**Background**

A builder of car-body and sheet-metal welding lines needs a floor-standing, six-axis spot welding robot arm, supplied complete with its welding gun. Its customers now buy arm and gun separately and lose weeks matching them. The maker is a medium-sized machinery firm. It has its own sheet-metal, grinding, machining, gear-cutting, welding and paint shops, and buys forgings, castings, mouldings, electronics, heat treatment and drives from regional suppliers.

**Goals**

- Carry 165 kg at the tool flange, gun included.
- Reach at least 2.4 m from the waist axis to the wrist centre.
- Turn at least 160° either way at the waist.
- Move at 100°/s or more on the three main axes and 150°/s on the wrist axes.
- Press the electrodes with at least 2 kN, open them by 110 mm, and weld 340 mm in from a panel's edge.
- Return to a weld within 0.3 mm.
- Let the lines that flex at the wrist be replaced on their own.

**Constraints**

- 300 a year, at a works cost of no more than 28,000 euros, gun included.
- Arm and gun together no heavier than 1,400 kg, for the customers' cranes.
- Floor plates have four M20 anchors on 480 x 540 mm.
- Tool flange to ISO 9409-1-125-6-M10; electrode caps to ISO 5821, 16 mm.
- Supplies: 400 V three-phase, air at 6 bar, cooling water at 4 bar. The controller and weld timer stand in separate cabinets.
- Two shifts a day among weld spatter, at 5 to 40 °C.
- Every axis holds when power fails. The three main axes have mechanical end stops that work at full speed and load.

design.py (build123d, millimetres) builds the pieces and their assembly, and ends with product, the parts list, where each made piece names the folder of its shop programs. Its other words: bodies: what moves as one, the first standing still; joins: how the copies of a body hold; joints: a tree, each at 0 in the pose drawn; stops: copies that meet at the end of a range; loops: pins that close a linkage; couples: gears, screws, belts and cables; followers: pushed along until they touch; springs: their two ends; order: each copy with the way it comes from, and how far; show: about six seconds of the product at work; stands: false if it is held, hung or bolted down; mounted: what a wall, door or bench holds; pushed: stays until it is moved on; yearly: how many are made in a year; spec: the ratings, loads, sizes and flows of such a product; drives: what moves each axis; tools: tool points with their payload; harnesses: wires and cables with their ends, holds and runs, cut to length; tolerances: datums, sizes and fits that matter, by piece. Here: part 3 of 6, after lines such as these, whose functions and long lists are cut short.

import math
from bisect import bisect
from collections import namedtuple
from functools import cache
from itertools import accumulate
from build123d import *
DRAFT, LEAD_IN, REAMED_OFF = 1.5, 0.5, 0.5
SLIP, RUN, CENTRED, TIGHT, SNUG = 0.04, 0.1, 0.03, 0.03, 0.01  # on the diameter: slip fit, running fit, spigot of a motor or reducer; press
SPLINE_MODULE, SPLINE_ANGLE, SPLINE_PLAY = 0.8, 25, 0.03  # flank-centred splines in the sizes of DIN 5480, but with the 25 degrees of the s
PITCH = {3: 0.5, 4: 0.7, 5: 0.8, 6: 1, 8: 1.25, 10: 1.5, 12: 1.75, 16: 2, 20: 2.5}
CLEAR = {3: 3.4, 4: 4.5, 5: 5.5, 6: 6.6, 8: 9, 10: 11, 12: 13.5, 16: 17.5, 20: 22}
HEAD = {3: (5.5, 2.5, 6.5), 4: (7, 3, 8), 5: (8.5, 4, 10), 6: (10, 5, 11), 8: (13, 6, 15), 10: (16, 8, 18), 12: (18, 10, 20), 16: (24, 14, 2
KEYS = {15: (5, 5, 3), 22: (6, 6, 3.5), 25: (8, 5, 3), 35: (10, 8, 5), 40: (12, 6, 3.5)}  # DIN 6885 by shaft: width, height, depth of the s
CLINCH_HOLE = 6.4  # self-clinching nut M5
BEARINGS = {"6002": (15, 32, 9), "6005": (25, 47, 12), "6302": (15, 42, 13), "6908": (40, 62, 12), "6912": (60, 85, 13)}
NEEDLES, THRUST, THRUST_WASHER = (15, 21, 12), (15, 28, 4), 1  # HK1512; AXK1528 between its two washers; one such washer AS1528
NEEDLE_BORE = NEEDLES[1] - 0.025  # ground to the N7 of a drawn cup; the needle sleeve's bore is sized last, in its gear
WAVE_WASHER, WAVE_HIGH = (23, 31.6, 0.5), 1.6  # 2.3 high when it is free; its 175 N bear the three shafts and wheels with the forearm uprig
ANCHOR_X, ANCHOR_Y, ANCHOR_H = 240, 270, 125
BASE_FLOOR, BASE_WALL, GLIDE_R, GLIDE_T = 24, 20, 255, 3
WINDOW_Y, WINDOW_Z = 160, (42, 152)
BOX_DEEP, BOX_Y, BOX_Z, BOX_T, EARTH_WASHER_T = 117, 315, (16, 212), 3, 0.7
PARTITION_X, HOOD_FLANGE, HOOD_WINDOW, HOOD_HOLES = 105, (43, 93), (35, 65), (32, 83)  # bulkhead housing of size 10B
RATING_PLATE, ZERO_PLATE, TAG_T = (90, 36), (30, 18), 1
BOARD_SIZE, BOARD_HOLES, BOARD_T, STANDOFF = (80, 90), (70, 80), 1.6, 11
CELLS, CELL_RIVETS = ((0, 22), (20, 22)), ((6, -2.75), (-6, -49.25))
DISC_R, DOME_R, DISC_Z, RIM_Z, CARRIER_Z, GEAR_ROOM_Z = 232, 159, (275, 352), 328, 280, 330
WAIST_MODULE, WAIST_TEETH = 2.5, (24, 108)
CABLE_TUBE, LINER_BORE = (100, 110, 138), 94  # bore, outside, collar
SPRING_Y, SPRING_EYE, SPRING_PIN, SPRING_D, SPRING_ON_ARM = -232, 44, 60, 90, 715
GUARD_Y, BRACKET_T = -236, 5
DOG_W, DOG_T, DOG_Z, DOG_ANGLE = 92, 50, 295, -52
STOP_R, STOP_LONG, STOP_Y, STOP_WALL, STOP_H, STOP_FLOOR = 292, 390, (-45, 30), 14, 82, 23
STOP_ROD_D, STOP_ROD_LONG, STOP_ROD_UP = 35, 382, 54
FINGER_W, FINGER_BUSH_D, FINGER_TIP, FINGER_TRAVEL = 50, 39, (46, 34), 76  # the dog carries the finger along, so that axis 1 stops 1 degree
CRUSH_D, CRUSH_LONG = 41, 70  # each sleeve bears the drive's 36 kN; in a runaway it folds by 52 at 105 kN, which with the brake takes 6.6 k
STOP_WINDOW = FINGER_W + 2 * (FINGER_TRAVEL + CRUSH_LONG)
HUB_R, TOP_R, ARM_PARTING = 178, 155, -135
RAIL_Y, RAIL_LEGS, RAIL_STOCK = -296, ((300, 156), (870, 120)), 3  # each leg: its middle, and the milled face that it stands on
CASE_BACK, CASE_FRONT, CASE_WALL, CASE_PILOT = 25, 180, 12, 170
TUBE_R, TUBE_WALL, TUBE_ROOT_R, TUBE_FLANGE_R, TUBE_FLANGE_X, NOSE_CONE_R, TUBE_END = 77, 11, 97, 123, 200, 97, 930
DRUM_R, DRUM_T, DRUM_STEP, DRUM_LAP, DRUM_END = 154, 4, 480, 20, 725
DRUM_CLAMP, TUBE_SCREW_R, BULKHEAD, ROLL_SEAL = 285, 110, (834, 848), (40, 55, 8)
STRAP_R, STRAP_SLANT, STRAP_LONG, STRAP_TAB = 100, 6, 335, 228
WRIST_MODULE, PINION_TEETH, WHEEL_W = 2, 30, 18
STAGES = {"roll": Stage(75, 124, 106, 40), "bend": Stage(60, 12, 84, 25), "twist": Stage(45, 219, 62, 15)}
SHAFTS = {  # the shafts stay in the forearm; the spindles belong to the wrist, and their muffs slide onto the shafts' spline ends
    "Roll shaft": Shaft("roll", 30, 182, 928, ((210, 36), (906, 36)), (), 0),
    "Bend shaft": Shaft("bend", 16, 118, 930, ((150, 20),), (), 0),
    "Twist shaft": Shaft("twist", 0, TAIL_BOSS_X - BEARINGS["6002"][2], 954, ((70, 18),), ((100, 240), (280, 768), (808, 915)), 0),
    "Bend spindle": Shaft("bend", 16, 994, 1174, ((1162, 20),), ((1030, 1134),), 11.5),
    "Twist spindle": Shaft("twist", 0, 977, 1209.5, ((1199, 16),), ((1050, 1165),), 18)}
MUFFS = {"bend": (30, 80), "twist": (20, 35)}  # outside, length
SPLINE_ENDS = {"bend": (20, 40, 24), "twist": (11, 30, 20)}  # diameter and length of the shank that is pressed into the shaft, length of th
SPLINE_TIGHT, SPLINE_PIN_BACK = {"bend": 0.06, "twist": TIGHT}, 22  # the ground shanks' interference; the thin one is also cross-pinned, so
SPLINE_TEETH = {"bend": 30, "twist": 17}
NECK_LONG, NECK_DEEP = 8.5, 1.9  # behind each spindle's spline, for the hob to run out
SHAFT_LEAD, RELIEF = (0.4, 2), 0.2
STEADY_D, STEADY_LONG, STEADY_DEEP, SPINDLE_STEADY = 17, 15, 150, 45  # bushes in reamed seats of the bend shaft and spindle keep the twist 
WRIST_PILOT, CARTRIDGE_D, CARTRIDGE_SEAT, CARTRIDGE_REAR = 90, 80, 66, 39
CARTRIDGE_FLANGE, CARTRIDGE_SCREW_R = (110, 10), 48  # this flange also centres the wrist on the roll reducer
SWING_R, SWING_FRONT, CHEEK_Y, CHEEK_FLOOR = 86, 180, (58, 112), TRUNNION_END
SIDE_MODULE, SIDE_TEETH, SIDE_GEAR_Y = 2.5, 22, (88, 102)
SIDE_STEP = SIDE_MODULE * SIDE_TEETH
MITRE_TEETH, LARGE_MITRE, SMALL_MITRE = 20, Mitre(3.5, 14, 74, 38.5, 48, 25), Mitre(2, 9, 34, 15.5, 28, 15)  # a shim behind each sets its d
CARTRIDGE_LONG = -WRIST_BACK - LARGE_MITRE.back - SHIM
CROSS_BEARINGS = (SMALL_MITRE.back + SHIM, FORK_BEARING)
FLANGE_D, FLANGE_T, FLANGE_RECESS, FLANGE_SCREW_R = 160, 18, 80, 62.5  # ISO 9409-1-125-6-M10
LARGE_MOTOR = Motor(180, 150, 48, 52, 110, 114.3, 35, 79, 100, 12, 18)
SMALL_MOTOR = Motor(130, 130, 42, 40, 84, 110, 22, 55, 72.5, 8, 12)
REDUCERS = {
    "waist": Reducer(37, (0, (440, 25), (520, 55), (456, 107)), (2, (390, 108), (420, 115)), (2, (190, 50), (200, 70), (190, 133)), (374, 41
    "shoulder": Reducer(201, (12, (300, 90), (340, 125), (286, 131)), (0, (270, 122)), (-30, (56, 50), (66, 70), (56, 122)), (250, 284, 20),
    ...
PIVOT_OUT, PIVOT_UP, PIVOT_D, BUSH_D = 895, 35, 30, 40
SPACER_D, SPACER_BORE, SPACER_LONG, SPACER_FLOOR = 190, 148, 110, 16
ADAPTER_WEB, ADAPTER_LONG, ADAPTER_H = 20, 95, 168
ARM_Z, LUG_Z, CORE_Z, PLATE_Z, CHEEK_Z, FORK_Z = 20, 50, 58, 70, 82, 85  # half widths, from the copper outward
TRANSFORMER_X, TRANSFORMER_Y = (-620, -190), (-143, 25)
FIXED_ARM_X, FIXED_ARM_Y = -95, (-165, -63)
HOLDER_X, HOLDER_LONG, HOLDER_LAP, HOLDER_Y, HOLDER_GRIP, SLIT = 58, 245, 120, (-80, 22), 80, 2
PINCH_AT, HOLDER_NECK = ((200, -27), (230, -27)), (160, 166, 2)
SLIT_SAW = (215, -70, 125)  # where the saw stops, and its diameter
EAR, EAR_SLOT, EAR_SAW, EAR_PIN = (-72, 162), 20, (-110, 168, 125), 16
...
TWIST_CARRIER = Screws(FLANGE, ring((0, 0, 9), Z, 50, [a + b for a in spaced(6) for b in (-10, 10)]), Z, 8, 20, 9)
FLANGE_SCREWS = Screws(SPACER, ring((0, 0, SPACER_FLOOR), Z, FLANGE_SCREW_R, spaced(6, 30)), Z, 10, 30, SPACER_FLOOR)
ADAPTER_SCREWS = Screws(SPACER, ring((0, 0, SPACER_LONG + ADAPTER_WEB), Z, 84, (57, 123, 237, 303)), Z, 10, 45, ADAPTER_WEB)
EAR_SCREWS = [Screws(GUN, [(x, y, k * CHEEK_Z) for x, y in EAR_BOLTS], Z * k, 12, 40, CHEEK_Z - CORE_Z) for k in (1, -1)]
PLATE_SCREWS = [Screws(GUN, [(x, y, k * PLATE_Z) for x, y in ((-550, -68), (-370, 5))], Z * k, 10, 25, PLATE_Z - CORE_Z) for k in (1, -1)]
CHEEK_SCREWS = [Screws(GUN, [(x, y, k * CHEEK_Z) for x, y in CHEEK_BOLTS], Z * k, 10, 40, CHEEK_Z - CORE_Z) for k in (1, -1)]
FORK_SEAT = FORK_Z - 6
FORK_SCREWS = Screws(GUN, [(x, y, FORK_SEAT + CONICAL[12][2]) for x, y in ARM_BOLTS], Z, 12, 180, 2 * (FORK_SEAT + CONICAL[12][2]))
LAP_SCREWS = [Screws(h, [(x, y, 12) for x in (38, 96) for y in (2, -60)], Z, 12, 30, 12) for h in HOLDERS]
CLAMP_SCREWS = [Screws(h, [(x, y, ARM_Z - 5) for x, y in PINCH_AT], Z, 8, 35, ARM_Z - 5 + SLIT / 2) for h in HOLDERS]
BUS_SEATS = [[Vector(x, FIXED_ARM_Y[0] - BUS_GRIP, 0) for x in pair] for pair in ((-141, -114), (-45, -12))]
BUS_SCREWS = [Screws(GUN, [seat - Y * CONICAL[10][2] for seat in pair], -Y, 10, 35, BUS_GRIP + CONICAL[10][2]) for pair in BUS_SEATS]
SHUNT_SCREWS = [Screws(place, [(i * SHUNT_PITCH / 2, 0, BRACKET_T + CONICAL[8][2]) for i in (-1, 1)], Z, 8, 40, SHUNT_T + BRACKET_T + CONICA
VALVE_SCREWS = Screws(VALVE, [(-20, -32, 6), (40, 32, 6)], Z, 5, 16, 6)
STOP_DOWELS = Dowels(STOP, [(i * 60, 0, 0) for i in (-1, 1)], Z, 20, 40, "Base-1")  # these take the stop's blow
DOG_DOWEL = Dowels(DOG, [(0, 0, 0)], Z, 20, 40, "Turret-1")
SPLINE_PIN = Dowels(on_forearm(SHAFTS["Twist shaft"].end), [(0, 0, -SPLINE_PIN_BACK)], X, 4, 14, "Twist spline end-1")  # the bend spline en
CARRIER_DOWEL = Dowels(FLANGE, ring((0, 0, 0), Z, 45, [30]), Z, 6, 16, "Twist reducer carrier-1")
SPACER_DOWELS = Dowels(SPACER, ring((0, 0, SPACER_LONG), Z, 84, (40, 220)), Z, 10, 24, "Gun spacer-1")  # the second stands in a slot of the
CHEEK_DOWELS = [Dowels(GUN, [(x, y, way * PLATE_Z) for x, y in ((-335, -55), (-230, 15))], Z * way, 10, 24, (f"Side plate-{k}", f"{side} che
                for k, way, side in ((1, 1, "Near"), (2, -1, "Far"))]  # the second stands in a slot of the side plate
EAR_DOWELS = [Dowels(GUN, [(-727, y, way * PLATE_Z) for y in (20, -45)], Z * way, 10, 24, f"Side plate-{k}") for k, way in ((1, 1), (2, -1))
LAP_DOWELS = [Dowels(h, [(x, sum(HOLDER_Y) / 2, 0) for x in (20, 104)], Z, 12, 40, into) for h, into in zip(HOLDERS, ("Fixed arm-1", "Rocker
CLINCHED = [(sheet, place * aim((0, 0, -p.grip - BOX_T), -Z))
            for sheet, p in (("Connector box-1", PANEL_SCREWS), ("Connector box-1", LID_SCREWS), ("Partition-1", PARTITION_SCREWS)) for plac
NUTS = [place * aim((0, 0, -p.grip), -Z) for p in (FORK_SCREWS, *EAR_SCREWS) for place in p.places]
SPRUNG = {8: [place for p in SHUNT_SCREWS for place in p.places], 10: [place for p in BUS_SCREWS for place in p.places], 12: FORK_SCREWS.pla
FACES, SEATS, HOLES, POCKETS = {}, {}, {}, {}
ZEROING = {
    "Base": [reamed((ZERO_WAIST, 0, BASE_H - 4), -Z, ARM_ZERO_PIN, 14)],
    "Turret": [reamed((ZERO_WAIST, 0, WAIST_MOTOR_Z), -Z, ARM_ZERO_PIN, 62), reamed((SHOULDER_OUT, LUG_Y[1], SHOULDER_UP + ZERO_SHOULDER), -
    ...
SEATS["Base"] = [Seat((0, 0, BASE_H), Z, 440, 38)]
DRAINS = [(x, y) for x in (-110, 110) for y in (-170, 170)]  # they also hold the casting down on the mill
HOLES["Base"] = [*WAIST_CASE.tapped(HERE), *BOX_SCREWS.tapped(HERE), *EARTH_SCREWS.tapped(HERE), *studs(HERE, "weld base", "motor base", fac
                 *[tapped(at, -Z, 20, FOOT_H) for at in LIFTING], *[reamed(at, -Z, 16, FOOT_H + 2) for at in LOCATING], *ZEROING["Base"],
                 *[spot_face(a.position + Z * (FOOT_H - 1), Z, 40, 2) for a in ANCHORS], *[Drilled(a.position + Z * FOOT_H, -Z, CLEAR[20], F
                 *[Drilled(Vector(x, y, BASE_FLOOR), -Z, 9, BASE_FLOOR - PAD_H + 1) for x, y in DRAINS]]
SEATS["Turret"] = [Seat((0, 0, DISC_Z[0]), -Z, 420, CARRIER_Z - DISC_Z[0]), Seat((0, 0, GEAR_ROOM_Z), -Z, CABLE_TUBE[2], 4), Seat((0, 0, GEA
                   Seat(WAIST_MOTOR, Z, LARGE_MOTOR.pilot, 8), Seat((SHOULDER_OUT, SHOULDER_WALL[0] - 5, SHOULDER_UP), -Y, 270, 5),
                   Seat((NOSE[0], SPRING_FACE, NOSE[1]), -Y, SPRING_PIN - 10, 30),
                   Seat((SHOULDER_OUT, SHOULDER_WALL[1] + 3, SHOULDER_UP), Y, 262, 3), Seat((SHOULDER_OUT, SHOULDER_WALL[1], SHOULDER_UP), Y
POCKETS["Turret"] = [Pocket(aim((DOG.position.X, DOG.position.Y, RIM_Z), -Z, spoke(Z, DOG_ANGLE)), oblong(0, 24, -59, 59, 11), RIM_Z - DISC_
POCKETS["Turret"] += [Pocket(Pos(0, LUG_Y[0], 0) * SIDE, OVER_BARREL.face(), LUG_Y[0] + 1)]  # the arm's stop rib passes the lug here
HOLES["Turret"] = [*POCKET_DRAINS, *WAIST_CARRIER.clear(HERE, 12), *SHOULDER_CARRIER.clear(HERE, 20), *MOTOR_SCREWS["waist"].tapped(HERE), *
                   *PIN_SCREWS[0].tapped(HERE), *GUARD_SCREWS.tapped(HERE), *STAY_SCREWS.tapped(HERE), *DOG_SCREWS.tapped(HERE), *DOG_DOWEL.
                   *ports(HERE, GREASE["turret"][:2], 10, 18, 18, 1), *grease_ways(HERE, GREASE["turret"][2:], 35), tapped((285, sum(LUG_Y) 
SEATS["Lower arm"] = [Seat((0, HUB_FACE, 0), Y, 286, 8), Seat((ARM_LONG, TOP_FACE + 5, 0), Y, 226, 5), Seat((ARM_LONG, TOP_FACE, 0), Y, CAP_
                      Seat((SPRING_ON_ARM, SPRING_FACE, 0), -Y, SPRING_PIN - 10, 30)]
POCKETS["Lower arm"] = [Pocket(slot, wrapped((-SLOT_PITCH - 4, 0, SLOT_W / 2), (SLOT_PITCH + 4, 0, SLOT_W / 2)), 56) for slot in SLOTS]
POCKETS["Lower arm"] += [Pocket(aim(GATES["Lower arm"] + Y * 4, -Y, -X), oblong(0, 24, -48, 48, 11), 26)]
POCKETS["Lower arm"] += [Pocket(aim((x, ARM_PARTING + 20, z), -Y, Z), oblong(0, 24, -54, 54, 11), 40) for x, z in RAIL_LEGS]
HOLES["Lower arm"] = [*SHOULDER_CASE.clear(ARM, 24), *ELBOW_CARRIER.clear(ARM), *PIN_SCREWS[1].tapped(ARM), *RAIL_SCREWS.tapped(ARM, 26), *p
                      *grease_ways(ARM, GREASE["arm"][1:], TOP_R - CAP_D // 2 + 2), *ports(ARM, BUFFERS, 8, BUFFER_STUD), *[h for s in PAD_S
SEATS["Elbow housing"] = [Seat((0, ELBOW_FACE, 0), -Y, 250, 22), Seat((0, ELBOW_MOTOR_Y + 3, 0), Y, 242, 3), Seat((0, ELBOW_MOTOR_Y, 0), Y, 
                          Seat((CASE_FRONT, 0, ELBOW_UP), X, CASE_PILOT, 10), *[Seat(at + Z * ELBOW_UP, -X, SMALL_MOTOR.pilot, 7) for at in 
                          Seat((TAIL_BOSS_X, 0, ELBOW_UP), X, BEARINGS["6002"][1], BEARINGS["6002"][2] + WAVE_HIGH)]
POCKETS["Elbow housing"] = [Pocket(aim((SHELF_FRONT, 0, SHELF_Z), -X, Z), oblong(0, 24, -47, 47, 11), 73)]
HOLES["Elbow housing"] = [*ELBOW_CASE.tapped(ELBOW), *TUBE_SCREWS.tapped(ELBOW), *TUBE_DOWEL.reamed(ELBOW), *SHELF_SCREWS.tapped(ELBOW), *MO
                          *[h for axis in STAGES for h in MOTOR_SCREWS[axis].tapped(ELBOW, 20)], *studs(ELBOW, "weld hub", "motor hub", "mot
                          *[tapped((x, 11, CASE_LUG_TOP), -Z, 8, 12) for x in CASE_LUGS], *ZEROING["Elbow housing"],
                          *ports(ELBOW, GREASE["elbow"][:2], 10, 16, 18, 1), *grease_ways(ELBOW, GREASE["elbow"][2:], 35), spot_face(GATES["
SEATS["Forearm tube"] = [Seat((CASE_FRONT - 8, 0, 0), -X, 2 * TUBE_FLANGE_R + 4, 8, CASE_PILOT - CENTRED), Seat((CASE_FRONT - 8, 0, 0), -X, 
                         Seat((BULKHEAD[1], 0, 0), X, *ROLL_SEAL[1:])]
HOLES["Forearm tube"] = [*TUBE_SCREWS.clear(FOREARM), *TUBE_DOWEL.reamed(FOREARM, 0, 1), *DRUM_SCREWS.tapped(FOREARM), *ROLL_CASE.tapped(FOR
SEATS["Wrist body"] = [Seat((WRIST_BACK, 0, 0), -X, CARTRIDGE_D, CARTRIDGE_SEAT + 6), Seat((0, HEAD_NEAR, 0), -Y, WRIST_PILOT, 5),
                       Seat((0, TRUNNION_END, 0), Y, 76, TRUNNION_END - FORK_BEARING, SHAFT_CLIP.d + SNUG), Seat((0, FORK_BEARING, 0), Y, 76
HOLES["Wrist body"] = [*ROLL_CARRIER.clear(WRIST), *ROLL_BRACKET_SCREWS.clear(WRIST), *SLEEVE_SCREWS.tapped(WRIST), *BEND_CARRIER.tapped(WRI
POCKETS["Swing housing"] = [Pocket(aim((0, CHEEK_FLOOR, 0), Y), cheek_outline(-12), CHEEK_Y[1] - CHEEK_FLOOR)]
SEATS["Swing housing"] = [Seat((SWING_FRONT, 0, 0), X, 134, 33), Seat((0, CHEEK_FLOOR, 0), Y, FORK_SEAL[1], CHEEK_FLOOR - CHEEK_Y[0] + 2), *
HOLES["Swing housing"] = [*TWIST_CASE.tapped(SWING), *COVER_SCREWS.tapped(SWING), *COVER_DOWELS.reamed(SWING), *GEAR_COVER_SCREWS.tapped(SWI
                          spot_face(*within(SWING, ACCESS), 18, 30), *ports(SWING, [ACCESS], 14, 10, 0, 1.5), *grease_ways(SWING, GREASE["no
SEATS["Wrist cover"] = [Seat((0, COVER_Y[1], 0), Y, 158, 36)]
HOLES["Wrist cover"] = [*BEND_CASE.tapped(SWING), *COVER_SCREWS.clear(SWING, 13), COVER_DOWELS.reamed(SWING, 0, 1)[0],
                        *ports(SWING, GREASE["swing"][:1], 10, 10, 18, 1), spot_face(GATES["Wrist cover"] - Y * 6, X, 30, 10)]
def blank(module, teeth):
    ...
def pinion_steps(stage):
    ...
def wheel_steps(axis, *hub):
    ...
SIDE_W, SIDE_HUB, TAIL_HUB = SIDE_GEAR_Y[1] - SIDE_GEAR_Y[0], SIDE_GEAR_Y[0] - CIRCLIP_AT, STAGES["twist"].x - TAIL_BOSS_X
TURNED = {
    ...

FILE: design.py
    "Tube liner": ((-168, (CABLE_TUBE[0] + RUN, 22), (CABLE_TUBE[1] - 2, 28)), (-168, (LINER_BORE, 28))),
    "Spring pin": ((-29, (SPRING_PIN - 10 - SLIP, 0), (SPRING_PIN - RUN, SPRING_EYE), (98, SPRING_EYE + 12)), (-29, (CLEAR[16], SPRING_EYE - 4), (HEAD[16][2], SPRING_EYE + 12))),
    **{f"{axis.title()} pinion": pinion_steps(stage) for axis, stage in STAGES.items()},
    "Roll wheel": ((0, *wheel_steps("roll", (68, 66), (60 + SNUG, 82), (58, 126))), (0, (62, 12), (52, 76), (40, 126))),
    "Bend wheel": ((0, *wheel_steps("bend", (46, 22), (40 + SNUG, 36), (38, 88))), (0, (32 - SNUG, 9), (29, 34), (25, 88))),
    "Twist wheel": ((-TAIL_HUB, (20, 2 - TAIL_HUB), (30, 0), *wheel_steps("twist", (22, 20), (20, 22))), (-TAIL_HUB, (15, 22))),
    "Bearing sleeve": ((-CARTRIDGE_FLANGE[1], (CARTRIDGE_FLANGE[0] - CENTRED, 0), (CARTRIDGE_D - CENTRED, CARTRIDGE_SEAT), (64, CARTRIDGE_LONG)),
                       (-CARTRIDGE_FLANGE[1], (50, CARTRIDGE_REAR), (47 - SNUG, CARTRIDGE_REAR + 12), (42, CARTRIDGE_LONG - 12), (47 - SNUG, CARTRIDGE_LONG))),
    **{f"{axis.title()} muff": ((0, (d, long)), (0, (STAGES[axis].shaft - 3, long))) for axis, (d, long) in MUFFS.items()},
    **{f"{axis.title()} spline end": ((-shank, (d + SPLINE_TIGHT[axis], 0), (STAGES[axis].shaft, long)), (-shank, (SHAFTS["Bend shaft"].bore, long)) if axis == "bend" else None) for axis, (d, shank, long) in SPLINE_ENDS.items()},
    "Crush sleeve": ((0, (CRUSH_D, CRUSH_LONG)), (0, (STOP_ROD_D, CRUSH_LONG))),
    "Needle sleeve": ((0, (LARGE_MITRE.bore + TIGHT + SNUG, NEEDLES[2])), (0, (NEEDLE_BORE, NEEDLES[2]))),
    "Cross shaft": ((SMALL_MITRE.toe + 0.5, (15, CROSS_BEARINGS[0] + BEARINGS["6302"][2]), (21, CROSS_BEARINGS[1]), (15, SIDE_GEAR_Y[1] - 0.5)), None),
    "Side gear": ((-SIDE_HUB, (22, 2 - SIDE_HUB), (26, 0), (blank(SIDE_MODULE, SIDE_TEETH), SIDE_W)), (-SIDE_HUB, (15, SIDE_W))),
    "Idler gear": ((0, (blank(SIDE_MODULE, SIDE_TEETH), SIDE_W)), (0, (NEEDLE_BORE, SIDE_W))),
    "Idler pin": ((-20, (12 + TIGHT, 0), (NEEDLES[0], SIDE_W + 2 * (THRUST_WASHER + RUN))), None),
    "Tool flange": ((0, (FLANGE_D, FLANGE_T)), (0, (60, FLANGE_T - 6), (FLANGE_RECESS, FLANGE_T))),  # ISO 9409-1-125-6-M10
    "Gun spacer": ((-5, (FLANGE_RECESS - SLIP, 0), (SPACER_D, SPACER_LONG)), (-5, (50, SPACER_FLOOR), (SPACER_BORE, SPACER_LONG))),
    "Pivot pin": ((-PLATE_Z, (PIVOT_D - SLIP, PLATE_Z), (39, PLATE_Z + 5)), None),
    "Rod pin": ((-ARM_Z, (EAR_PIN - SLIP, ARM_Z), (21, ARM_Z + 3)), None),
    "Pivot bush": ((1, (BUSH_D + RUN, ARM_Z), (58, LUG_Z - 0.2)), (1, (PIVOT_D + RUN, LUG_Z - 0.2))),

    "Bolt sleeve": ((-ARM_Z, (16.8, ARM_Z)), (-ARM_Z, (12.5, ARM_Z))),
    "Electrode post": ((6, (SHANK_D - RUN, POST_Z[0]), (POST_D, POST_Z[1])), (6, (10, POST_Z[1] - SHANK_GRIP - 2), (SHANK_D, POST_Z[1]))),
    "Electrode shank": ((POST_Z[1] - SHANK_GRIP, (SHANK_D + TIGHT, TIP_LONG - 24), (12, TIP_LONG - 14)), (POST_Z[1] - SHANK_GRIP, (8, TIP_LONG - 14)))}
Teeth = namedtuple("Teeth", "module count z0 z1")
TEETH = {"Centre gear": Teeth(WAIST_MODULE, WAIST_TEETH[1], 0, 28), "Waist pinion": Teeth(WAIST_MODULE, WAIST_TEETH[0], 53, LARGE_MOTOR.reach + 1),
         **{f"{axis.title()} pinion": Teeth(WRIST_MODULE, PINION_TEETH, s.x - CASE_BACK - 1, s.x - CASE_BACK + WHEEL_W + 1) for axis, s in STAGES.items()},
         **{f"{axis.title()} wheel": Teeth(WRIST_MODULE, s.teeth, 0, WHEEL_W) for axis, s in STAGES.items()},
         "Side gear": Teeth(SIDE_MODULE, SIDE_TEETH, 0, SIDE_W), "Idler gear": Teeth(SIDE_MODULE, SIDE_TEETH, 0, SIDE_W)}
SPLINED = [*((name, s.axis, s.spline) for name, s in SHAFTS.items() if s.spline), *((f"{axis.title()} spline end", axis, long) for axis, (_, _, long) in SPLINE_ENDS.items())]
SPLINES = {name: (SPLINE_MODULE, SPLINE_TEETH[axis], 0, long, *spline_form(axis)) for name, axis, long in SPLINED}
KEYED = {"Waist pinion": LARGE_MOTOR.shaft, "Side gear": 15, **{f"{axis.title()} pinion": SMALL_MOTOR.shaft for axis in STAGES}, **{f"{axis.title()} wheel": s.shaft for axis, s in STAGES.items()}}
SET_SCREW, SET_LONG = 5, 6  # square to the keyway
SET_AT = {"Roll wheel": (104, 58), "Bend wheel": (66, 38), "Twist wheel": (-5, 30)}  # z, hub


def set_place(shaft, z):
    return aim((0, shaft / 2 + SET_LONG, z), Y)


for gear, (at_z, hub_d) in SET_AT.items():
    HOLES[gear] = [Drilled(Vector(0, hub_d / 2, at_z), -Y, 4.2, hub_d / 2, SET_SCREW, hub_d / 2 - 3, PITCH[SET_SCREW])]
DOWEL = Vector(FLANGE_SCREW_R, 0, FLANGE_T)
PIVOT_PIN = GUN * Rot(180, 0, 0)
PIVOT_SCREW = Screws(PIVOT_PIN, [(0, 0, -PLATE_Z - 3)], -Z, 12, 30, 3)
ROD_PIN, IDLER_PIN, COLLAR = ROCKER * Pos(*EAR), on_cheek(1, CHEEK_FLOOR), Pos(0, 0, GEAR_ROOM_Z)
ROD_SCREW = Screws(ROD_PIN, [(0, 0, -ARM_Z - 2)], -Z, 8, 12, 2)
HOLES |= {"Centre gear": GEAR_SCREWS.clear(CENTRE_GEAR, 9), "Cross shaft": [h for gear in ("Side gear-1", "Small mitre gear-2") for h in END_SCREWS[gear].tapped(SMALL_MITRES[1])],
          "Twist spindle": END_SCREWS["Small mitre gear-1"].tapped(on_forearm(SHAFTS["Twist spindle"].start)), "Bend spindle": [reamed((0, 0, 0), Z, STEADY_D, SPINDLE_STEADY)],
          "Bend shaft": [reamed((0, 0, z), way, STEADY_D, STEADY_DEEP) for z, way in ((0, Z), (SHAFTS["Bend shaft"].end - SHAFTS["Bend shaft"].start, -Z))],
          "Bearing sleeve": [*SLEEVE_SCREWS.clear(SLEEVE, CARTRIDGE_FLANGE[1] - SLEEVE_SCREWS.grip),
                             *[tapped(at, Z, 6, CARTRIDGE_FLANGE[1]) for at in ring((0, 0, -CARTRIDGE_FLANGE[1]), Z, CARTRIDGE_SCREW_R, spaced(2, 45))]],  # two jacking threads
          "Idler pin": END_SCREWS["Idler gear-1"].tapped(IDLER_PIN), "Pivot pin": PIVOT_SCREW.tapped(PIVOT_PIN),
          "Rod pin": ROD_SCREW.tapped(ROD_PIN), "Cable tube": COLLAR_SCREWS.clear(COLLAR),
          "Tool flange": [*TWIST_CARRIER.clear(FLANGE, FLANGE_T - 9), *FLANGE_SCREWS.tapped(FLANGE, FLANGE_T), reamed(DOWEL, -Z, 10, FLANGE_T + 1), *ZEROING["Tool flange"]],
          "Gun spacer": [*FLANGE_SCREWS.clear(SPACER), *ADAPTER_SCREWS.tapped(SPACER), reamed((DOWEL.X, 0, SPACER_FLOOR), -Z, 10, SPACER_FLOOR + 1), *SPACER_DOWELS.reamed(SPACER),
                         *studs(SPACER, "weld far", "weld near")]}
for shaft_name in ("Bend shaft", "Twist shaft"):
    shank_d, shank_long, _ = SPLINE_ENDS[SHAFTS[shaft_name].axis]
    HOLES.setdefault(shaft_name, []).append(reamed((0, 0, SHAFTS[shaft_name].end - SHAFTS[shaft_name].start), -Z, shank_d, shank_long + 2))
for shaft_name, shaft_d, first in (("Twist shaft", STAGES["twist"].shaft, SHAFTS["Twist shaft"].start), ("Twist spline end", SPLINE_ENDS["twist"][0], SHAFTS["Twist shaft"].end)):
    HOLES[shaft_name] = [h._replace(d=h.d - SNUG, depth=shaft_d + 1) for h in SPLINE_PIN.reamed(on_forearm(first), shaft_d / 2)] + HOLES.get(shaft_name, [])  # reamed under size, to grip the pin
CROSS_KEYS = ((25.5, 16), (91, 18))
for shaft_name, shaft_d, seats, first in [("Cross shaft", 15, CROSS_KEYS, 0), *[(name, STAGES[s.axis].shaft, s.keys, s.start) for name, s in SHAFTS.items()]]:
    POCKETS[shaft_name] = [Pocket(key_place(shaft_d, z - first), key_outline(shaft_d, long), KEYS[shaft_d][2]) for z, long in seats]
POCKETS["Tool flange"] = [CARRIER_DOWEL.slot(FLANGE, CARRIER_DOWEL.long / 2 + 1, 1)]
POCKETS["Gun spacer"] = [Pocket(aim((k * 54, 0, 58), X * k, Y), oblong(-46, 46, -34, 34, 24), SPACER_D / 2 - 54) for k in (1, -1)]  # the pack crosses axis 6 here


def profile(name, steps=None):
    """A turned piece's outer and inner line."""
    outside, inside = steps or TURNED[name]
    outer, inner = stairs(outside), stairs(inside, True) if inside else [(0, outside[0]), (0, outside[-1][1])]
    start, end, r, hollow = outside[0], outside[-1][1], outer[1][0], inner[1][0]
    if name == "Cable tube":  # the lead-in of DIN 3760 for the seal's lip
        outer[:2] = (r - 3, start), (r, start + 10)
    elif name == "Tube liner":  # both mouths flare
        inner = [(hollow + 2, start), (hollow, start + 6), (hollow, end - 6), (hollow + 4, end)]
    elif name == "Electrode post":  # a socket with the 1:10 taper of ISO 1089
        outer[-2:] = (POST_D / 2, end - 12), (POST_D / 2 - 2, end)
        inner[2:] = (hollow, inside[1][1]), (SHANK_D / 2 - (end - inside[1][1]) / 20, inside[1][1]), (SHANK_D / 2, end)
    elif name == "Electrode shank":  # the same taper, and that of ISO 5821 for the cap
        outer = [(r - SHANK_GRIP / 20, start), (r, start + SHANK_GRIP), (r, end - 10), (6.05, end - 10), (5.55, end)]
    return outer, inner


@cache
def turned_piece(name):
    outer, inner = profile(name)
    with BuildPart() as piece:
        with BuildSketch(Plane.XZ):
            Polygon(*outer, *inner[::-1], align=None)
        revolve(axis=Axis.Z)
        if name in TEETH:
            hob(*TEETH[name])
        if name in SPLINES:
            hob(*SPLINES[name])
        if name in KEYED:
            cut(keyway(KEYED[name], outer[0][1], outer[-1][1]))
        if name in POCKETS:
            sink(POCKETS[name])
        drill(HOLES.get(name, []))
    return piece.part


def shaft_line(d, long, reliefs=()):
    """Ground shafting: a lead-in at each end, and reliefs between its journals."""
    r, (less, lead) = d / 2, SHAFT_LEAD
    return [(r - less, 0), (r, lead), *[p for a, b in reliefs for p in ((r, a), (r - RELIEF, a + lead), (r - RELIEF, b - lead), (r, b))], (r, long - lead), (r - less, long)]


SHAFT_LINES = {"Stop rod": shaft_line(STOP_ROD_D - RUN, STOP_ROD_LONG),
               **{name: shaft_line(STAGES[s.axis].shaft, s.end - s.start, [(a - s.start, b - s.start) for a, b in s.reliefs]) for name, s in SHAFTS.items()}}


def ground_shaft(name):
    line, hollow = SHAFT_LINES[name], SHAFTS[name].bore if name in SHAFTS else 0
    with BuildPart() as piece:
        with BuildSketch(Plane.XZ):
            Polygon(*line, (hollow / 2, line[-1][1]), (hollow / 2, 0), align=None)
        revolve(axis=Axis.Z)
        if name in SPLINES:
            hob(*SPLINES[name])
            r, z = line[1][0], SHAFTS[name].spline
            cut(spun((r - NECK_DEEP, z), (r + 1, z), (r + 1, z + NECK_LONG), (r - NECK_DEEP, z + NECK_LONG)))
        if name in POCKETS:
            sink(POCKETS[name])
        drill(HOLES.get(name, []))
    return piece.part


def muff(axis):
    with BuildPart() as piece:
        add(turned_piece(f"{axis.title()} muff"))
        with BuildSketch():
            Polygon(*spline_bore(axis), align=None)
        extrude(amount=MUFFS[axis][1], mode=Mode.SUBTRACT)
    return piece.part


def make_centre_gear():
    return turned_piece("Centre gear")


def make_waist_pinion():
    return turned_piece("Waist pinion")


def make_cable_tube():
    return turned_piece("Cable tube")


def make_tube_liner():
    return turned_piece("Tube liner")


def make_spring_pin():
    return turned_piece("Spring pin")


def make_roll_pinion():
    return turned_piece("Roll pinion")


def make_bend_pinion():
    return turned_piece("Bend pinion")


def make_twist_pinion():
    return turned_piece("Twist pinion")


def make_roll_wheel():
    return turned_piece("Roll wheel")


def make_bend_wheel():
    return turned_piece("Bend wheel")


def make_twist_wheel():
    return turned_piece("Twist wheel")


def make_bearing_sleeve():
    return turned_piece("Bearing sleeve")


def make_cross_shaft():
    return turned_piece("Cross shaft")


def make_needle_sleeve():
    return turned_piece("Needle sleeve")


def make_side_gear():
    return turned_piece("Side gear")


def make_idler_gear():
    return turned_piece("Idler gear")


def make_idler_pin():
    return turned_piece("Idler pin")


def make_tool_flange():
    return turned_piece("Tool flange")


def make_gun_spacer():
    return turned_piece("Gun spacer")


def make_pivot_pin():
    return turned_piece("Pivot pin")


def make_rod_pin():
    return turned_piece("Rod pin")


def make_pivot_bush():
    return turned_piece("Pivot bush")


def make_bolt_sleeve():
    return turned_piece("Bolt sleeve")


def make_electrode_post():
    return turned_piece("Electrode post")


def make_electrode_shank():
    return turned_piece("Electrode shank")


def make_roll_shaft():
    return ground_shaft("Roll shaft")


def make_bend_shaft():
    return ground_shaft("Bend shaft")


def make_twist_shaft():
    return ground_shaft("Twist shaft")


def make_bend_spindle():
    return ground_shaft("Bend spindle")


def make_twist_spindle():
    return ground_shaft("Twist spindle")


def make_bend_muff():
    return muff("bend")


def make_twist_muff():
    return muff("twist")


def make_bend_spline_end():
    return turned_piece("Bend spline end")


def make_twist_spline_end():
    return turned_piece("Twist spline end")


def make_crush_sleeve():
    return turned_piece("Crush sleeve")


def make_stop_rod():
    return ground_shaft("Stop rod")


# ======================================================================== Sheet metal

def box_sheet():
    back = BOX_T * 2.2
    x, y0, y1 = BOX_Y - back, BOX_Z[0] + back, BOX_Z[1] - back
    box = Sheet(BOX_T, (oblong(-x, x, y0, y1) - oblong(-WINDOW_Y, WINDOW_Y, *WINDOW_Z, 15)).face())
    for k in (1, -1):
        a, b = ((x, y1), (x, y0)) if k > 0 else ((-x, y0), (-x, y1))
        deep, high = BOX_DEEP - 2 * back, y1 - y0
        box.flange(a, b, 90, oblong(-3, high + 3, 0, deep)).flange((0, deep), (high, deep), 90, 22, len(box.panels) - 1)
    side = oblong(-back, 2 * x + back, 0, BOX_DEEP - back)
    return box.flange((-x, y1), (x, y1), 90, (side - oblong(40, 2 * x - 40, 22, 88, 10)).face()).flange((x, y0), (-x, y0), 90, side)


def panel_sheet():
    windows = [Pos(*INLETS[name]) * centred(*HOOD_WINDOW, 2) for name in HOODS]
    return Sheet(BOX_T, (oblong(-BOX_Y, BOX_Y, *BOX_Z, 4) - windows).face())


def partition_sheet():
    low, top, front, back = BOX_Z[0] + 3.2 * BOX_T, BOX_Z[1] - BOX_T - 0.5, BOX_T + 0.5, BOX_DEEP - 0.5
    return Sheet(BOX_T, contour((low, front + 4), (low + 12, front + 4), (low + 16, front), (top - 4, front), (top, front + 4), (top, back), (low, back))).flange((low, front + 4), (low, back), 90, 24)


def glide_sheet():  # the two packs slide on it as axis 1 turns
    return Sheet(GLIDE_T, (Face(Wire.make_circle(GLIDE_R)) & oblong(-140, GLIDE_R - 10, 0.5, GLIDE_R + 1)).face())


def junction_sheet():
    edge, half = 2.2 * BRACKET_T, 52
    return Sheet(BRACKET_T, contour((edge, -half), (124, -half, 10), (124, half, 10), (edge, half))).flange((edge, -half), (edge, half), 90, contour((0, 0), (2 * half, 0), (2 * half, 30, 10), (half + 22, 78, 10), (half - 22, 78, 10), (0, 30, 10)))


def guard_sheet():
    top = ((-75, 615), (110, 562))
    return Sheet(BRACKET_T, contour((-295, 312, 4), (-295, 281, 4), (-150, 281, 20), (-110, 290, 20), (72, 290, 20), (215, 372, 20), (215, 465, 20), (104, 541),
                                    top[1], top[0], (-81, 594), (-60, 430, 30), (-150, 360, 12), (-150, 312, 12))).flange(*top, -90, 200)


def rail_sheet():
    (a, low), (b, high) = [(x, z - 1.2 * BRACKET_T) for x, z in RAIL_LEGS]
    rail = Sheet(BRACKET_T, contour((a - 42, -12, 12), (b + 42, -12, 12), (b + 42, high), (b - 42, high), (b - 42, 96, 6), (a + 42, 96, 12), (a + 42, low), (a - 42, low)))
    leg = ARM_PARTING - RAIL_Y + 13
    return rail.flange((a - 42, low), (a + 42, low), -90, leg).flange((b - 42, high), (b + 42, high), -90, leg)


def shelf_sheet():
    edge = RAIL_Y + 1.2 * BRACKET_T
    return Sheet(BRACKET_T, contour((10, edge), (10, 34, 8), (-60, 34, 8), (-60, -150, 40), (-195, -250, 10), (-195, edge))).flange((10, edge), (-195, edge), -90, contour((0, 0), (205, 0), (205, 56, 10), (70, 56, 10), (0, 30, 10)))


def roll_bracket_sheet():
    foot = contour((-22, -STRAP_R), (22, -STRAP_R), (22, -90), (52, -78), (80, -45), (94, -45), (94, 5), (40, 5), (-32, -40), (-32, -80), (-22, -90)) - Face(Wire.make_circle(58.5))
    strap = contour((0, 0), (44, 0), (44, STRAP_LONG + 15, 6), (0, STRAP_LONG + 15, 6), (0, STRAP_TAB + 15, 8), (-68, STRAP_TAB + 15, 6), (-68, STRAP_TAB - 15, 6), (0, STRAP_TAB - 40, 8))
    return Sheet(BRACKET_T, foot.face()).flange((94, 5), (94, -45), 90, 42).flange((22, -STRAP_R), (-22, -STRAP_R), STRAP_SLANT - 90, strap)


def drum_end_sheet():  # notched round the forearm's screws
    notches = [Rot(0, 0, a) * wrapped((NOSE_CONE_R - 10, 0, 11), (TUBE_SCREW_R, 0, 11)) for a in spaced(len(TUBE_SCREWS.places), 15)]
    return Sheet(DRUM_T, (Face(Wire.make_circle(DRUM_R - 0.2), [Wire.make_circle(NOSE_CONE_R + 1)]) - notches).face())


INLET_THREADS = {"weld": 40, "signal": 20, "feed": 20, "return": 20, "air": 16}
SIDE_PLATES = [GUN * Pos(0, 0, CORE_Z), GUN * Pos(0, 0, -PLATE_Z)]
SHEETS = {
    "Connector box": box_sheet, "Connector panel": panel_sheet, "Turret guard": guard_sheet, "Pack rail": rail_sheet, "Elbow shelf": shelf_sheet, "Roll bracket": roll_bracket_sheet,
    "Pack stay": lambda: Sheet(BRACKET_T, contour((-94, -36, 5), (-94, 36, 5), (-238, 22, 8), (-238, -22, 8))),
    "Box lid": lambda: Sheet(BOX_T, oblong(-53, 53, -300, 300, 6)),
    "Drum end": drum_end_sheet,
    "Gear cover": lambda: Sheet(BRACKET_T, wrapped((0, 0, 58), (120, -66, 16), (2 * SIDE_STEP, 0, 49))),
    "Partition": partition_sheet, "Glide plate": glide_sheet, "Junction plate": junction_sheet,
    "Shunt plate": lambda: Sheet(BRACKET_T, centred(44, 2 * ARM_Z, 3)), "Rating plate": lambda: Sheet(TAG_T, centred(*RATING_PLATE, 3))}
HOLES |= {
    "Connector box": [*BOX_SCREWS.clear(BOX), *EARTH_SCREWS.clear(BOX), *PANEL_SCREWS.clinched(BOX), *LID_SCREWS.clinched(BOX), *PARTITION_SCREWS.clear(BOX),
                      *[Drilled(Vector(x, BOX_Z[0], BOX_DEEP / 2), Y, 12, BOX_T) for x in (130, 200, 270)]],  # the wet side drains
    "Rating plate": [], "Box lid": LID_SCREWS.clear(LID), "Partition": PARTITION_SCREWS.clinched(PARTITION), "Shunt plate": SHUNT_SCREWS[0].clear(SHUNT_PLATES[0]),
    "Glide plate": [*GLIDE_SCREWS.clear(GLIDES[0])[:2], *[Drilled(Vector(x, y, GLIDE_T), -Z, 10, GLIDE_T) for x, y in DRAINS if y > 0]],
    "Junction plate": [*JUNCTION_SCREWS.clear(JUNCTION), *[Drilled(Vector(*OUTLETS[name], BRACKET_T), -Z, d + 0.5, BRACKET_T) for name, d in INLET_THREADS.items()]],
    "Connector panel": [*PANEL_SCREWS.clear(PANEL), *[h for s in SOCKET_SCREWS for h in s.tapped(PANEL)], *PANEL_EARTH_SCREW.tapped(PANEL),
                        *[Drilled(Vector(*INLETS[name], BOX_T), -Z, d + 0.5, BOX_T) for name, d in INLET_THREADS.items()],
                        *[Drilled(within(PANEL, BOARD * Pos(p))[0] + Z * (STANDOFF + BOX_T), -Z, 4.2, BOX_T) for p in BOARD_POSTS]],
    "Turret guard": [*GUARD_SCREWS.clear(GUARD), *studs(GUARD, "weld guard", "motor guard", "weld loop", "motor loop")],
    "Pack stay": [*STAY_SCREWS.clear(STAY), *studs(STAY, "motor stay")],
    "Pack rail": [*RAIL_SCREWS.clear(RAIL), *studs(RAIL, "weld low", "motor low", "weld high", "motor high")],
    "Elbow shelf": [*SHELF_SCREWS.clear(SHELF), *studs(SHELF, "weld elbow", "motor elbow")],
    "Roll bracket": [*ROLL_BRACKET_SCREWS.clear(ROLL_BRACKET), *studs(ROLL_BRACKET, "weld roll", "weld mouth", "weld neck")], "Drum end": DRUM_SCREWS.clear(DRUM),
    "Gear cover": [*GEAR_COVER_SCREWS.clear(GEAR_COVER), *studs(GEAR_COVER, "weld swing"), *ports(GEAR_COVER, GREASE["swing"][1:], 10, BRACKET_T, 0, 1), *ZEROING["Gear cover"]]}


@cache
def sheet_piece(name):
    with BuildPart() as piece:
        add(SHEETS[name]().solids())
        drill(HOLES[name])
    return piece.part


Rolled = namedtuple("Rolled", "r start long window")  # window: from and to an angle, from and to z
SEAM, SEAM_GAP = 60, 0.1  # the seam lies on the far side

SHELLS = {"Rear drum": Rolled(DRUM_R, TUBE_FLANGE_X, DRUM_STEP + DRUM_LAP - TUBE_FLANGE_X, (292, 342, 20, 120)), "Front drum": Rolled(DRUM_R + DRUM_T + 0.2, DRUM_STEP, DRUM_END - DRUM_STEP, None)}
HOLES |= {name: [Drilled(at + out * (shell.r + DRUM_T - DRUM_R), -out, CLEAR[6], DRUM_T + 1) for at, out in (within(on_forearm(shell.start), place) for place in LAP_BOLTS)] for name, shell in SHELLS.items()}
ZERO_PLATE_R = (REDUCERS["roll"].case[-1][0] - SLIP) / 2
ZERO_PLATE_ARC = math.degrees(ZERO_PLATE[0] / (ZERO_PLATE_R + TAG_T / 2))


def drum_shell(name):
    shell = SHELLS[name]
    with BuildPart() as drum:
        with BuildSketch(Plane.XZ.rotated((0, 0, SEAM))):
            add(oblong(shell.r, shell.r + DRUM_T, 0, shell.long))
        revolve(axis=Axis.Z, revolution_arc=360 - SEAM_GAP)
        if shell.window:  # where the pack comes in
            first, last, z0, z1 = shell.window
            with BuildSketch(Plane.XZ.rotated((0, 0, first))):
                add(oblong(shell.r - 1, shell.r + DRUM_T + 1, z0, z1))
            revolve(axis=Axis.Z, revolution_arc=last - first, mode=Mode.SUBTRACT)
        drill(HOLES[name])
    return drum.part


def make_zero_plate():  # marks where axis 4 is pinned
    with BuildPart() as plate:
        with BuildSketch(Plane.XZ):
            add(oblong(ZERO_PLATE_R, ZERO_PLATE_R + TAG_T, 0, ZERO_PLATE[1]))
        revolve(axis=Axis.Z, revolution_arc=ZERO_PLATE_ARC)
    return plate.part


def make_rating_plate():
    return sheet_piece("Rating plate")


def make_connector_box():
    return sheet_piece("Connector box")


def make_connector_panel():
    return sheet_piece("Connector panel")


def make_turret_guard():
    return sheet_piece("Turret guard")


def make_pack_rail():
    return sheet_piece("Pack rail")


def make_elbow_shelf():
    return sheet_piece("Elbow shelf")


def make_roll_bracket():
    return sheet_piece("Roll bracket")


def make_pack_stay():
    return sheet_piece("Pack stay")


def make_box_lid():
    return sheet_piece("Box lid")


def make_drum_end():
    return sheet_piece("Drum end")


def make_gear_cover():
    return sheet_piece("Gear cover")


def make_partition():
    return sheet_piece("Partition")


def make_glide_plate():
    return sheet_piece("Glide plate")


def make_junction_plate():
    return sheet_piece("Junction plate")


def make_shunt_plate():
    return sheet_piece("Shunt plate")


def make_rear_drum():
    return drum_shell("Rear drum")


def make_front_drum():
    return drum_shell("Front drum")


# ======================================================================== Milled pieces

def through(d, points, top, thick, kind="twist"):
    return [Drilled(Vector(x, y, top), -Z, d, thick + 1, kind=kind) for x, y in points]


ADAPTER = GUN * aim((ADAPTER_X, -PIVOT_UP, 0), X, Y)
LUG_T, BLOCK_T, PLATE_T, EAR_T, FORK_GAP = PLATE_Z - LUG_Z, LUG_Z - ARM_Z, PLATE_Z - CORE_Z, CHEEK_Z - PLATE_Z, 2 * PLATE_Z + 2 * SLIP
HOLES |= {
    "Gun adapter": [*ADAPTER_SCREWS.clear(ADAPTER), *[h._replace(depth=EAR_T + 1) for s in EAR_SCREWS for h in s.clear(ADAPTER)], *[h for d in EAR_DOWELS for h in d.reamed(ADAPTER, EAR_T)],
                    *ports(ADAPTER, [CLAMP["weld gun"][1]], 8, EAR_T), SPACER_DOWELS.reamed(ADAPTER, 0, 1)[0]],
    "Side plate": [*through(CLEAR[12], EAR_BOLTS, PLATE_T, PLATE_T), *EAR_DOWELS[0].reamed(SIDE_PLATES[0]), CHEEK_DOWELS[0].reamed(SIDE_PLATES[0])[0], *PLATE_SCREWS[0].clear(SIDE_PLATES[0]),
                   *through(CLEAR[10], CHEEK_BOLTS, PLATE_T, PLATE_T), *ports(SIDE_PLATES[0], [CLAMP["weld side"][1]], 8, PLATE_T)],
    "Near cheek": [*CHEEK_SCREWS[0].clear(GUN), *[spot_face((x, y, FORK_SEAT), Z, 30, FORK_Z - FORK_SEAT) for x, y in ARM_BOLTS], *through(CLEAR[12], ARM_BOLTS, FORK_SEAT, FORK_SEAT - PLATE_Z),
                   *through(TRUNNION_BUSH_D, [TRUNNION], CHEEK_Z, EAR_T, "reamed"), *CHEEK_DOWELS[0].reamed(GUN, EAR_T), *through(12, LUG_PINS, FORK_Z, FORK_Z - PLATE_Z, "reamed")],
    "Pivot lug": [*through(CLEAR[12], ARM_BOLTS, LUG_T, LUG_T), *through(12, LUG_PINS, LUG_T, LUG_T, "reamed")],
    "Insulating block": [*through(CLEAR[12], ARM_BOLTS, BLOCK_T, BLOCK_T), *through(12, LUG_PINS + ARM_PINS, BLOCK_T, BLOCK_T, "reamed")],
    "Stop block": [*STOP_SCREWS.clear(STOP, STOP_FLOOR - STOP_SCREWS.grip), *[h._replace(depth=STOP_FLOOR + 1) for h in STOP_DOWELS.reamed(STOP, STOP_FLOOR)],
                   tapped((10 - STOP_ROD_LONG / 2, 0, STOP_H), -Z, SET_SCREW, 12)],
    "Stop finger": [],
    "Fixed arm": [*through(17, ARM_BOLTS, ARM_Z, 2 * ARM_Z), *through(12, ARM_PINS, ARM_Z, 2 * ARM_Z, "reamed"), *LAP_SCREWS[0].tapped(GUN, ARM_Z), *LAP_DOWELS[0].reamed(GUN), *BUS_SCREWS[1].tapped(GUN)],
    "Rocker": [Drilled(Vector(*EAR, -ARM_Z), Z, EAR_PIN, 2 * ARM_Z + 1, kind="reamed"), *LAP_SCREWS[1].tapped(ROCKER, ARM_Z), *LAP_DOWELS[1].reamed(ROCKER), *SHUNT_SCREWS[1].tapped(ROCKER)],
    "Electrode holder": [*LAP_SCREWS[0].clear(HOLDERS[0], ARM_Z - 12), *CLAMP_SCREWS[0].clear(HOLDERS[0], 5)[:2], *through(CLEAR[8], PINCH_AT, ARM_Z - 5, ARM_Z - 6), *CLAMP_SCREWS[0].tapped(HOLDERS[0], ARM_Z),
                         *LAP_DOWELS[0].reamed(HOLDERS[0], ARM_Z), Drilled(Vector(HOLDER_LONG - HOLDER_GRIP, 0, 0), -X, ARM_SEAL[0] + 2 * ARM_SEAL[1], ARM_SEAL_SEAT, kind="flat"),
                         Drilled(Vector(HOLDER_LONG - HOLDER_GRIP, 0, 0), -X, ELECTRODE_BORE, 31), fittings(HOLDERS[0], "lower holder")[0]._replace(depth=-HOLDER_Y[0])],
    "Waist dog": [*DOG_SCREWS.clear(DOG, DOG_T - DOG_SCREWS.grip), *DOG_DOWEL.reamed(DOG, 0, 1)],
    "Bus bar": [h for pair in BUS_SEATS for at in pair for h in (spot_face(at, -Y, 24, BUS_T - BUS_GRIP), Drilled(at, Y, CLEAR[10], BUS_GRIP + 1))],
    "Electrode arm": [spot_face((POST_Z[0], 0, SHANK_AT), X, POST_D + 1, 6), spot_face((2 - ELECTRODE_D / 2, 0, WATER_IN), -X, 18, 3),
                      *fittings(ELECTRODES[0], "lower tip"), tapped((0, 0, ELECTRODE_LONG), -Z, 14, 10, 1.5)],
    "Water baffle": [Drilled(Vector(BAFFLE_T / 2, 0, SHANK_AT), -X, COOLING_TUBE + RUN, BAFFLE_T + 1)]}
ROCKER_LOW, ROCKER_HIGH, LAP_END = TIP[1] + TIP_LONG - HOLDER_Y[1], TIP[1] + TIP_LONG - HOLDER_Y[0], HOLDER_X + HOLDER_LAP - 0.5
OUTLINES = {
    "Stop block": contour(*[(i * STOP_LONG / 2, STOP_Y[0], -STOP_Y[0]) for i in (-1, 1)], *[(i * STOP_LONG / 2, STOP_Y[1], 3) for i in (1, -1)]),
    "Stop finger": contour(*[(x, STOP_FLOOR - STOP_ROD_UP + 0.3, 3) for x in (-29, 29)], (29, -8, 9), (FINGER_TIP[0], -8, 3), (*FINGER_TIP, 2), (-29, FINGER_TIP[1], 12)),
    "Side plate": contour((ADAPTER_X + ADAPTER_WEB + 1, -90, 5), (TRANSFORMER_X[1], -90, 5), (TRANSFORMER_X[1], 20, 5), (-225, 50, 5), (-330, 50, 5), (-355, 38, 10), (ADAPTER_X + ADAPTER_WEB + 1, 38, 5)),
    "Waist dog": oblong(-DOG_W / 2, DOG_W / 2, -33, 22, 2), "Gun adapter": oblong(-ADAPTER_H / 2, ADAPTER_H / 2, -CHEEK_Z, CHEEK_Z, 2),
    "Near cheek": contour((-355, 208, 4), (-355, -72, 4), (-322, -80, 12), (-322, -138, 20), (-255, -170, 90), (45, -170, 4), (45, -58, 4), (-110, -48, 100), (-180, -36, 20), (-195, 20, 20), (-213, 40, 30), (-213, 208, 4)),
    "Pivot lug": wrapped((-89, -159, 6), (38, -159, 6), (56, -70, -12), (20, -14, 52), (0, -8, 54), (-85, -45, 10)),
    "Insulating block": oblong(FIXED_ARM_X, 38, *FIXED_ARM_Y, 4), "Fixed arm": oblong(FIXED_ARM_X, LAP_END, *FIXED_ARM_Y, 2),
    "Rocker": wrapped((0, 0, -ROCKER_BACK), (48, 16, 30), (100, ROCKER_LOW - 22, -22), (LAP_END - 2, ROCKER_LOW + 2, 2), (LAP_END - 2, ROCKER_HIGH - 2, 2), (30, ROCKER_HIGH - 40, 40), (*EAR, 20), (ROCKER_BACK - 30, 108, -30)),
    "Electrode holder": contour((0, HOLDER_Y[0], 2), (165, HOLDER_Y[0], 10), (197, -48, 20), (HOLDER_LONG, -42, 6), (HOLDER_LONG, HOLDER_Y[1], 2), (0, HOLDER_Y[1], 2)),
    "Bus bar": Pos(0, FIXED_ARM_Y[0]) * contour((-165, 0), (-165, -6), (-150, -BUS_T), (68, -BUS_T, 15), (88, -6), (88, 0))}
UNDER = Rot(180, 0, 0)
POCKETS |= {
    "Gun adapter": [Pocket(Pos(0, 0, ADAPTER_WEB), centred(2 * ADAPTER_H, FORK_GAP), ADAPTER_LONG - ADAPTER_WEB), SPACER_DOWELS.slot(ADAPTER, SPACER_DOWELS.long / 2 + 1, 1)],
    "Side plate": [CHEEK_DOWELS[0].slot(SIDE_PLATES[0], PLATE_T + LEAD_IN)],
    "Stop block": [Pocket(Pos(0, 0, STOP_FLOOR), oblong(-STOP_WINDOW / 2, STOP_WINDOW / 2, STOP_Y[0] + STOP_WALL, STOP_Y[1] + 50, 10.5), STOP_H - STOP_FLOOR)],
    "Waist dog": [Pocket(Pos(0, 0, 3) * UNDER, oblong(-DOG_W, DOG_W, DOG_Z - DISC_Z[0], 80), 3)],  # clear of the reducer
    "Near cheek": [Pocket(Pos(0, 0, CHEEK_Z), contour((-400, -76), (-170, -76, 60), (-120, 0), (-120, 250), (-400, 250)), FORK_Z - CHEEK_Z)],
    "Fixed arm": [Pocket(HERE, oblong(HOLDER_X, 300, -300, 100), ARM_Z)], "Rocker": [Pocket(UNDER, oblong(HOLDER_X, 400, -400, 30 - ROCKER_LOW, 12), ARM_Z)],  # half laps
    "Electrode holder": [Pocket(UNDER, oblong(-200, HOLDER_LAP, -200, 250), ARM_Z),
                         *[Pocket(side * Pos(0, 0, ARM_Z - HOLDER_NECK[2]), oblong(*HOLDER_NECK[:2], -200, 200), HOLDER_NECK[2]) for side in (UNDER, HERE)]],  # a groove sets the clamp off
    "Water baffle": [Pocket(aim(way * BAFFLE_T / 2, way, Z), oblong(start, BAFFLE_WAYS[1], -20, 20), (ELECTRODE_BORE - BAFFLE_T) / 2) for way, start in ((X, BAFFLE[0] - 20), (-X, BAFFLE_WAYS[0]))]}
SEATS |= {"Stop block": [Seat((k * STOP_LONG / 2, 0, STOP_ROD_UP), X * k, STOP_ROD_D, (STOP_LONG - STOP_WINDOW) / 2 + 1) for k in (1, -1)], "Stop finger": [Seat((0, 0, FINGER_W), Z, FINGER_BUSH_D, FINGER_W + 1)],
          "Electrode arm": [Seat((POST_Z[0], 0, SHANK_AT), X, SHANK_D, 9)], "Gun adapter": [Seat((0, 0, ADAPTER_WEB), Z, 100, ADAPTER_WEB + 1)], "Pivot lug": [Seat((0, 0, LUG_T), Z, PIVOT_D, LUG_T + 1)],
          "Rocker": [Seat((0, 0, -ARM_Z), -Z, BUSH_D, 2 * ARM_Z + 1)], "Electrode holder": [Seat((HOLDER_LONG, 0, 0), X, ELECTRODE_D, HOLDER_GRIP)]}


@cache
def milled_piece(name, z0, z1, saw=None, slot=0):
    with BuildPart() as piece:
        with BuildSketch(Plane.XY.offset(z0)):
            add(OUTLINES[name])
        extrude(amount=z1 - z0)
        if name in POCKETS:
            sink(POCKETS[name])
        bore(SEATS.get(name, []))
        if saw:
            with Locations(saw[:2]):
                Cylinder(saw[2] / 2, slot, mode=Mode.SUBTRACT)
        drill(HOLES[name])
    return piece.part


def make_waist_dog():
    return milled_piece("Waist dog", 0, DOG_T)


def make_gun_adapter():
    with BuildPart() as adapter:
        add(milled_piece("Gun adapter", 0, ADAPTER_LONG))
        chamfer(adapter.edges().group_by(Axis.Z)[-1].filter_by(Axis.X).sort_by(Axis.Y)[1:3], 2 * LEAD_IN)
    return adapter.part


def make_side_plate():
    return milled_piece("Side plate", 0, PLATE_T)


def make_stop_block():
    return milled_piece("Stop block", 0, STOP_H)


def make_stop_finger():  # its sole keeps it upright
    return milled_piece("Stop finger", 0, FINGER_W)


def make_near_cheek():
    return milled_piece("Near cheek", PLATE_Z, FORK_Z)


def make_far_cheek():
    with BuildPart() as cheek:
        add(make_near_cheek())
        mirror(about=Plane.XY, mode=Mode.REPLACE)
    return cheek.part


def make_pivot_lug():
    return milled_piece("Pivot lug", 0, LUG_T)


def make_insulating_block():
    return milled_piece("Insulating block", 0, BLOCK_T)


def make_fixed_arm():
    return milled_piece("Fixed arm", -ARM_Z, ARM_Z)


def make_rocker():  # its ear is slotted for the rod's eye
    return milled_piece("Rocker", -ARM_Z, ARM_Z, EAR_SAW, EAR_SLOT)


def make_electrode_holder():  # two screws draw its slit shut on the arm
    return milled_piece("Electrode holder", -ARM_Z, ARM_Z, SLIT_SAW, SLIT)


def make_bus_bar():
    return milled_piece("Bus bar", -ARM_Z, ARM_Z)


@cache
def make_electrode_arm():
    with BuildPart() as arm:
        with BuildSketch():
            Circle(ELECTRODE_D / 2)
            Circle(ELECTRODE_BORE / 2, mode=Mode.SUBTRACT)  # water
        extrude(amount=ELECTRODE_LONG)
        drill(HOLES["Electrode arm"])
        bore(SEATS["Electrode arm"])
    return arm.part


@cache
def make_water_baffle():  # water runs out behind the blade, up the cooling tube to the cap, and back in front of the blade
    with BuildPart() as baffle:
        with BuildSketch(Plane.XY.offset(BAFFLE[0])):
            Circle((ELECTRODE_BORE - RUN) / 2)
        extrude(amount=BAFFLE[1] - BAFFLE[0])
        sink(POCKETS["Water baffle"])
        drill(HOLES["Water baffle"])
    return baffle.part


@cache
def make_cooling_tube():
    with BuildPart() as tube:
        with BuildSketch(Plane.XY.offset(-BAFFLE_T / 2)):
            Circle(COOLING_TUBE / 2)
            Circle(COOLING_BORE / 2, mode=Mode.SUBTRACT)
        extrude(amount=COOLING_END + BAFFLE_T / 2)
    return tube.part


def make_battery_board():
    with BuildPart() as board:
        with BuildSketch():
            Rectangle(*BOARD_SIZE)
            with GridLocations(*BOARD_HOLES, 2, 2):
                Circle(1.6, mode=Mode.SUBTRACT)
            with Locations(*CELLS), Locations(*CELL_RIVETS):
                Circle(1.3, mode=Mode.SUBTRACT)
        extrude(amount=BOARD_T)
    return board.part


# ======================================================================== Bought parts

def hexagon(flats):
    return contour(*[polar(flats / math.sqrt(3), a) for a in spaced(6)])


def octagon(side, across_corners):
    a, b = side / 2, across_corners / math.sqrt(2) - side / 2
    return contour(*[(x, y, 4) for x, y in ((a, -b), (a, b), (b, a), (-b, a), (-a, b), (-a, -b), (-b, -a), (b, -a))])


def unit(solids, less=(), holes=()):
    with BuildPart() as part:
        add(list(solids))
        if less:
            cut(*less)
        drill(holes)
    return part.part


@cache
def make_screw(size, long):
    head, key, _ = HEAD[size]
    body = spun((0, -long), (size / 2 - 0.5, -long), (size / 2, 0.5 - long), (size / 2, 0), (head / 2, 0), (head / 2, 0.9 * size), (0.44 * head, size), (0, size))
    return unit([body], [slab(hexagon(key), 0.45 * size, size)])


@cache
def make_anchor_bolt():  # as far as it stands out of the floor
    return unit([spun((0, 0), (10, 0), (10, ANCHOR_H - 2), (8, ANCHOR_H), (0, ANCHOR_H))])


@cache
def make_set_screw():
    return unit([turned((-SET_LONG, (SET_SCREW, 0)))], [slab(hexagon(2.5), -2.4, 0)])


@cache
def make_nut(size, flats, high):
    return unit([slab(hexagon(flats), 0, high)], [rod(size, 0, high)])


@cache
def make_ring(inside, outside, high):
    return unit([turned((0, (outside, high)), (0, (inside, high)) if inside else None, min(LEAD_IN, high / 8, (outside - inside) / 8))])


@cache
def make_o_ring(inside, cord):
    return unit([Solid.make_torus((inside + cord) / 2, cord / 2)])


@cache
def make_plug(size, long):  # DIN 906
    return unit([turned((-long, (size, 0)))], [slab(hexagon(size // 2), -long / 2, 0)])


@cache
def make_clinch_nut():
    return unit([turned((-0.9, (CLINCH_HOLE, 0), (8.7, 2)), (-0.9, (5, 2)), 0)])


@cache
def make_circlip(c):
    r, way, eye = c.groove / 2, math.copysign(1, c.d - c.groove), 2.5
    with BuildPart() as clip:
        with BuildSketch():
            edges = [Wire.make_circle(r), Pos(0, way * 0.2 * c.wide) * Wire.make_circle(r + way * 0.8 * c.wide)][::-int(way)]
            add(Face(edges[0], edges[1:]))
            lugs = r + way * (c.lug / 2 + 0.2)
            with Locations(*[polar(lugs, k * math.degrees((c.gap + c.lug - 1) / 2 / lugs) - 90) for k in (-1, 1)]):
                Circle(c.lug / 2 - 0.2)
                Circle(eye / 2, mode=Mode.SUBTRACT)
            Rectangle(c.gap, 2 * r, align=(Align.CENTER, Align.MAX), mode=Mode.SUBTRACT)
        extrude(amount=c.thick)
    return clip.part


def make_wave_washer():
    inside, outside, thick = WAVE_WASHER
    rise = (WAVE_HIGH - thick) / 2
    edges = [Edge.make_spline([Vector(*polar(d / 2, a), rise * (1 + math.cos(math.radians(3 * a)))) for a in spaced(24)], periodic=True, parameters=list(range(25))) for d in (inside, outside)]
    return unit([Solid.extrude(Face.make_surface_from_curves(*edges), (0, 0, thick))])


@cache
def make_button_screw():  # ISO 7380 M6 x 16
    return unit([spun((0, -16), (2.4, -16), (3, -15.4), (3, 0), (5.25, 0), (5.25, 0.5), (3.5, 3.3, 3), (0, 3.3))], [slab(hexagon(4), 1.2, 3.3)])


@cache
def make_key(shaft, long):
    return unit([slab(key_outline(shaft, long), 0, KEYS[shaft][1])])


@cache
def make_bearing(number, outer):
    d, big, wide = BEARINGS[number]
    land, race = d + 0.32 * (big - d), d + 0.5 * (big - d)
    balls = lambda play: (0, (land + 4 * play, 0.3 * wide - play / 4), (race + play, 0.7 * wide + play / 4), (land + 4 * play, wide))
    seals = [rod(d + 0.65 * (big - d), z, z + 0.4) for z in (0, wide - 0.4)]  # they lie below the rings' faces
    return unit([turned((0, (big, wide)), balls(RUN), 0.15)], seals) if outer else unit([turned(balls(0), (0, (d, wide)), 0.15)])
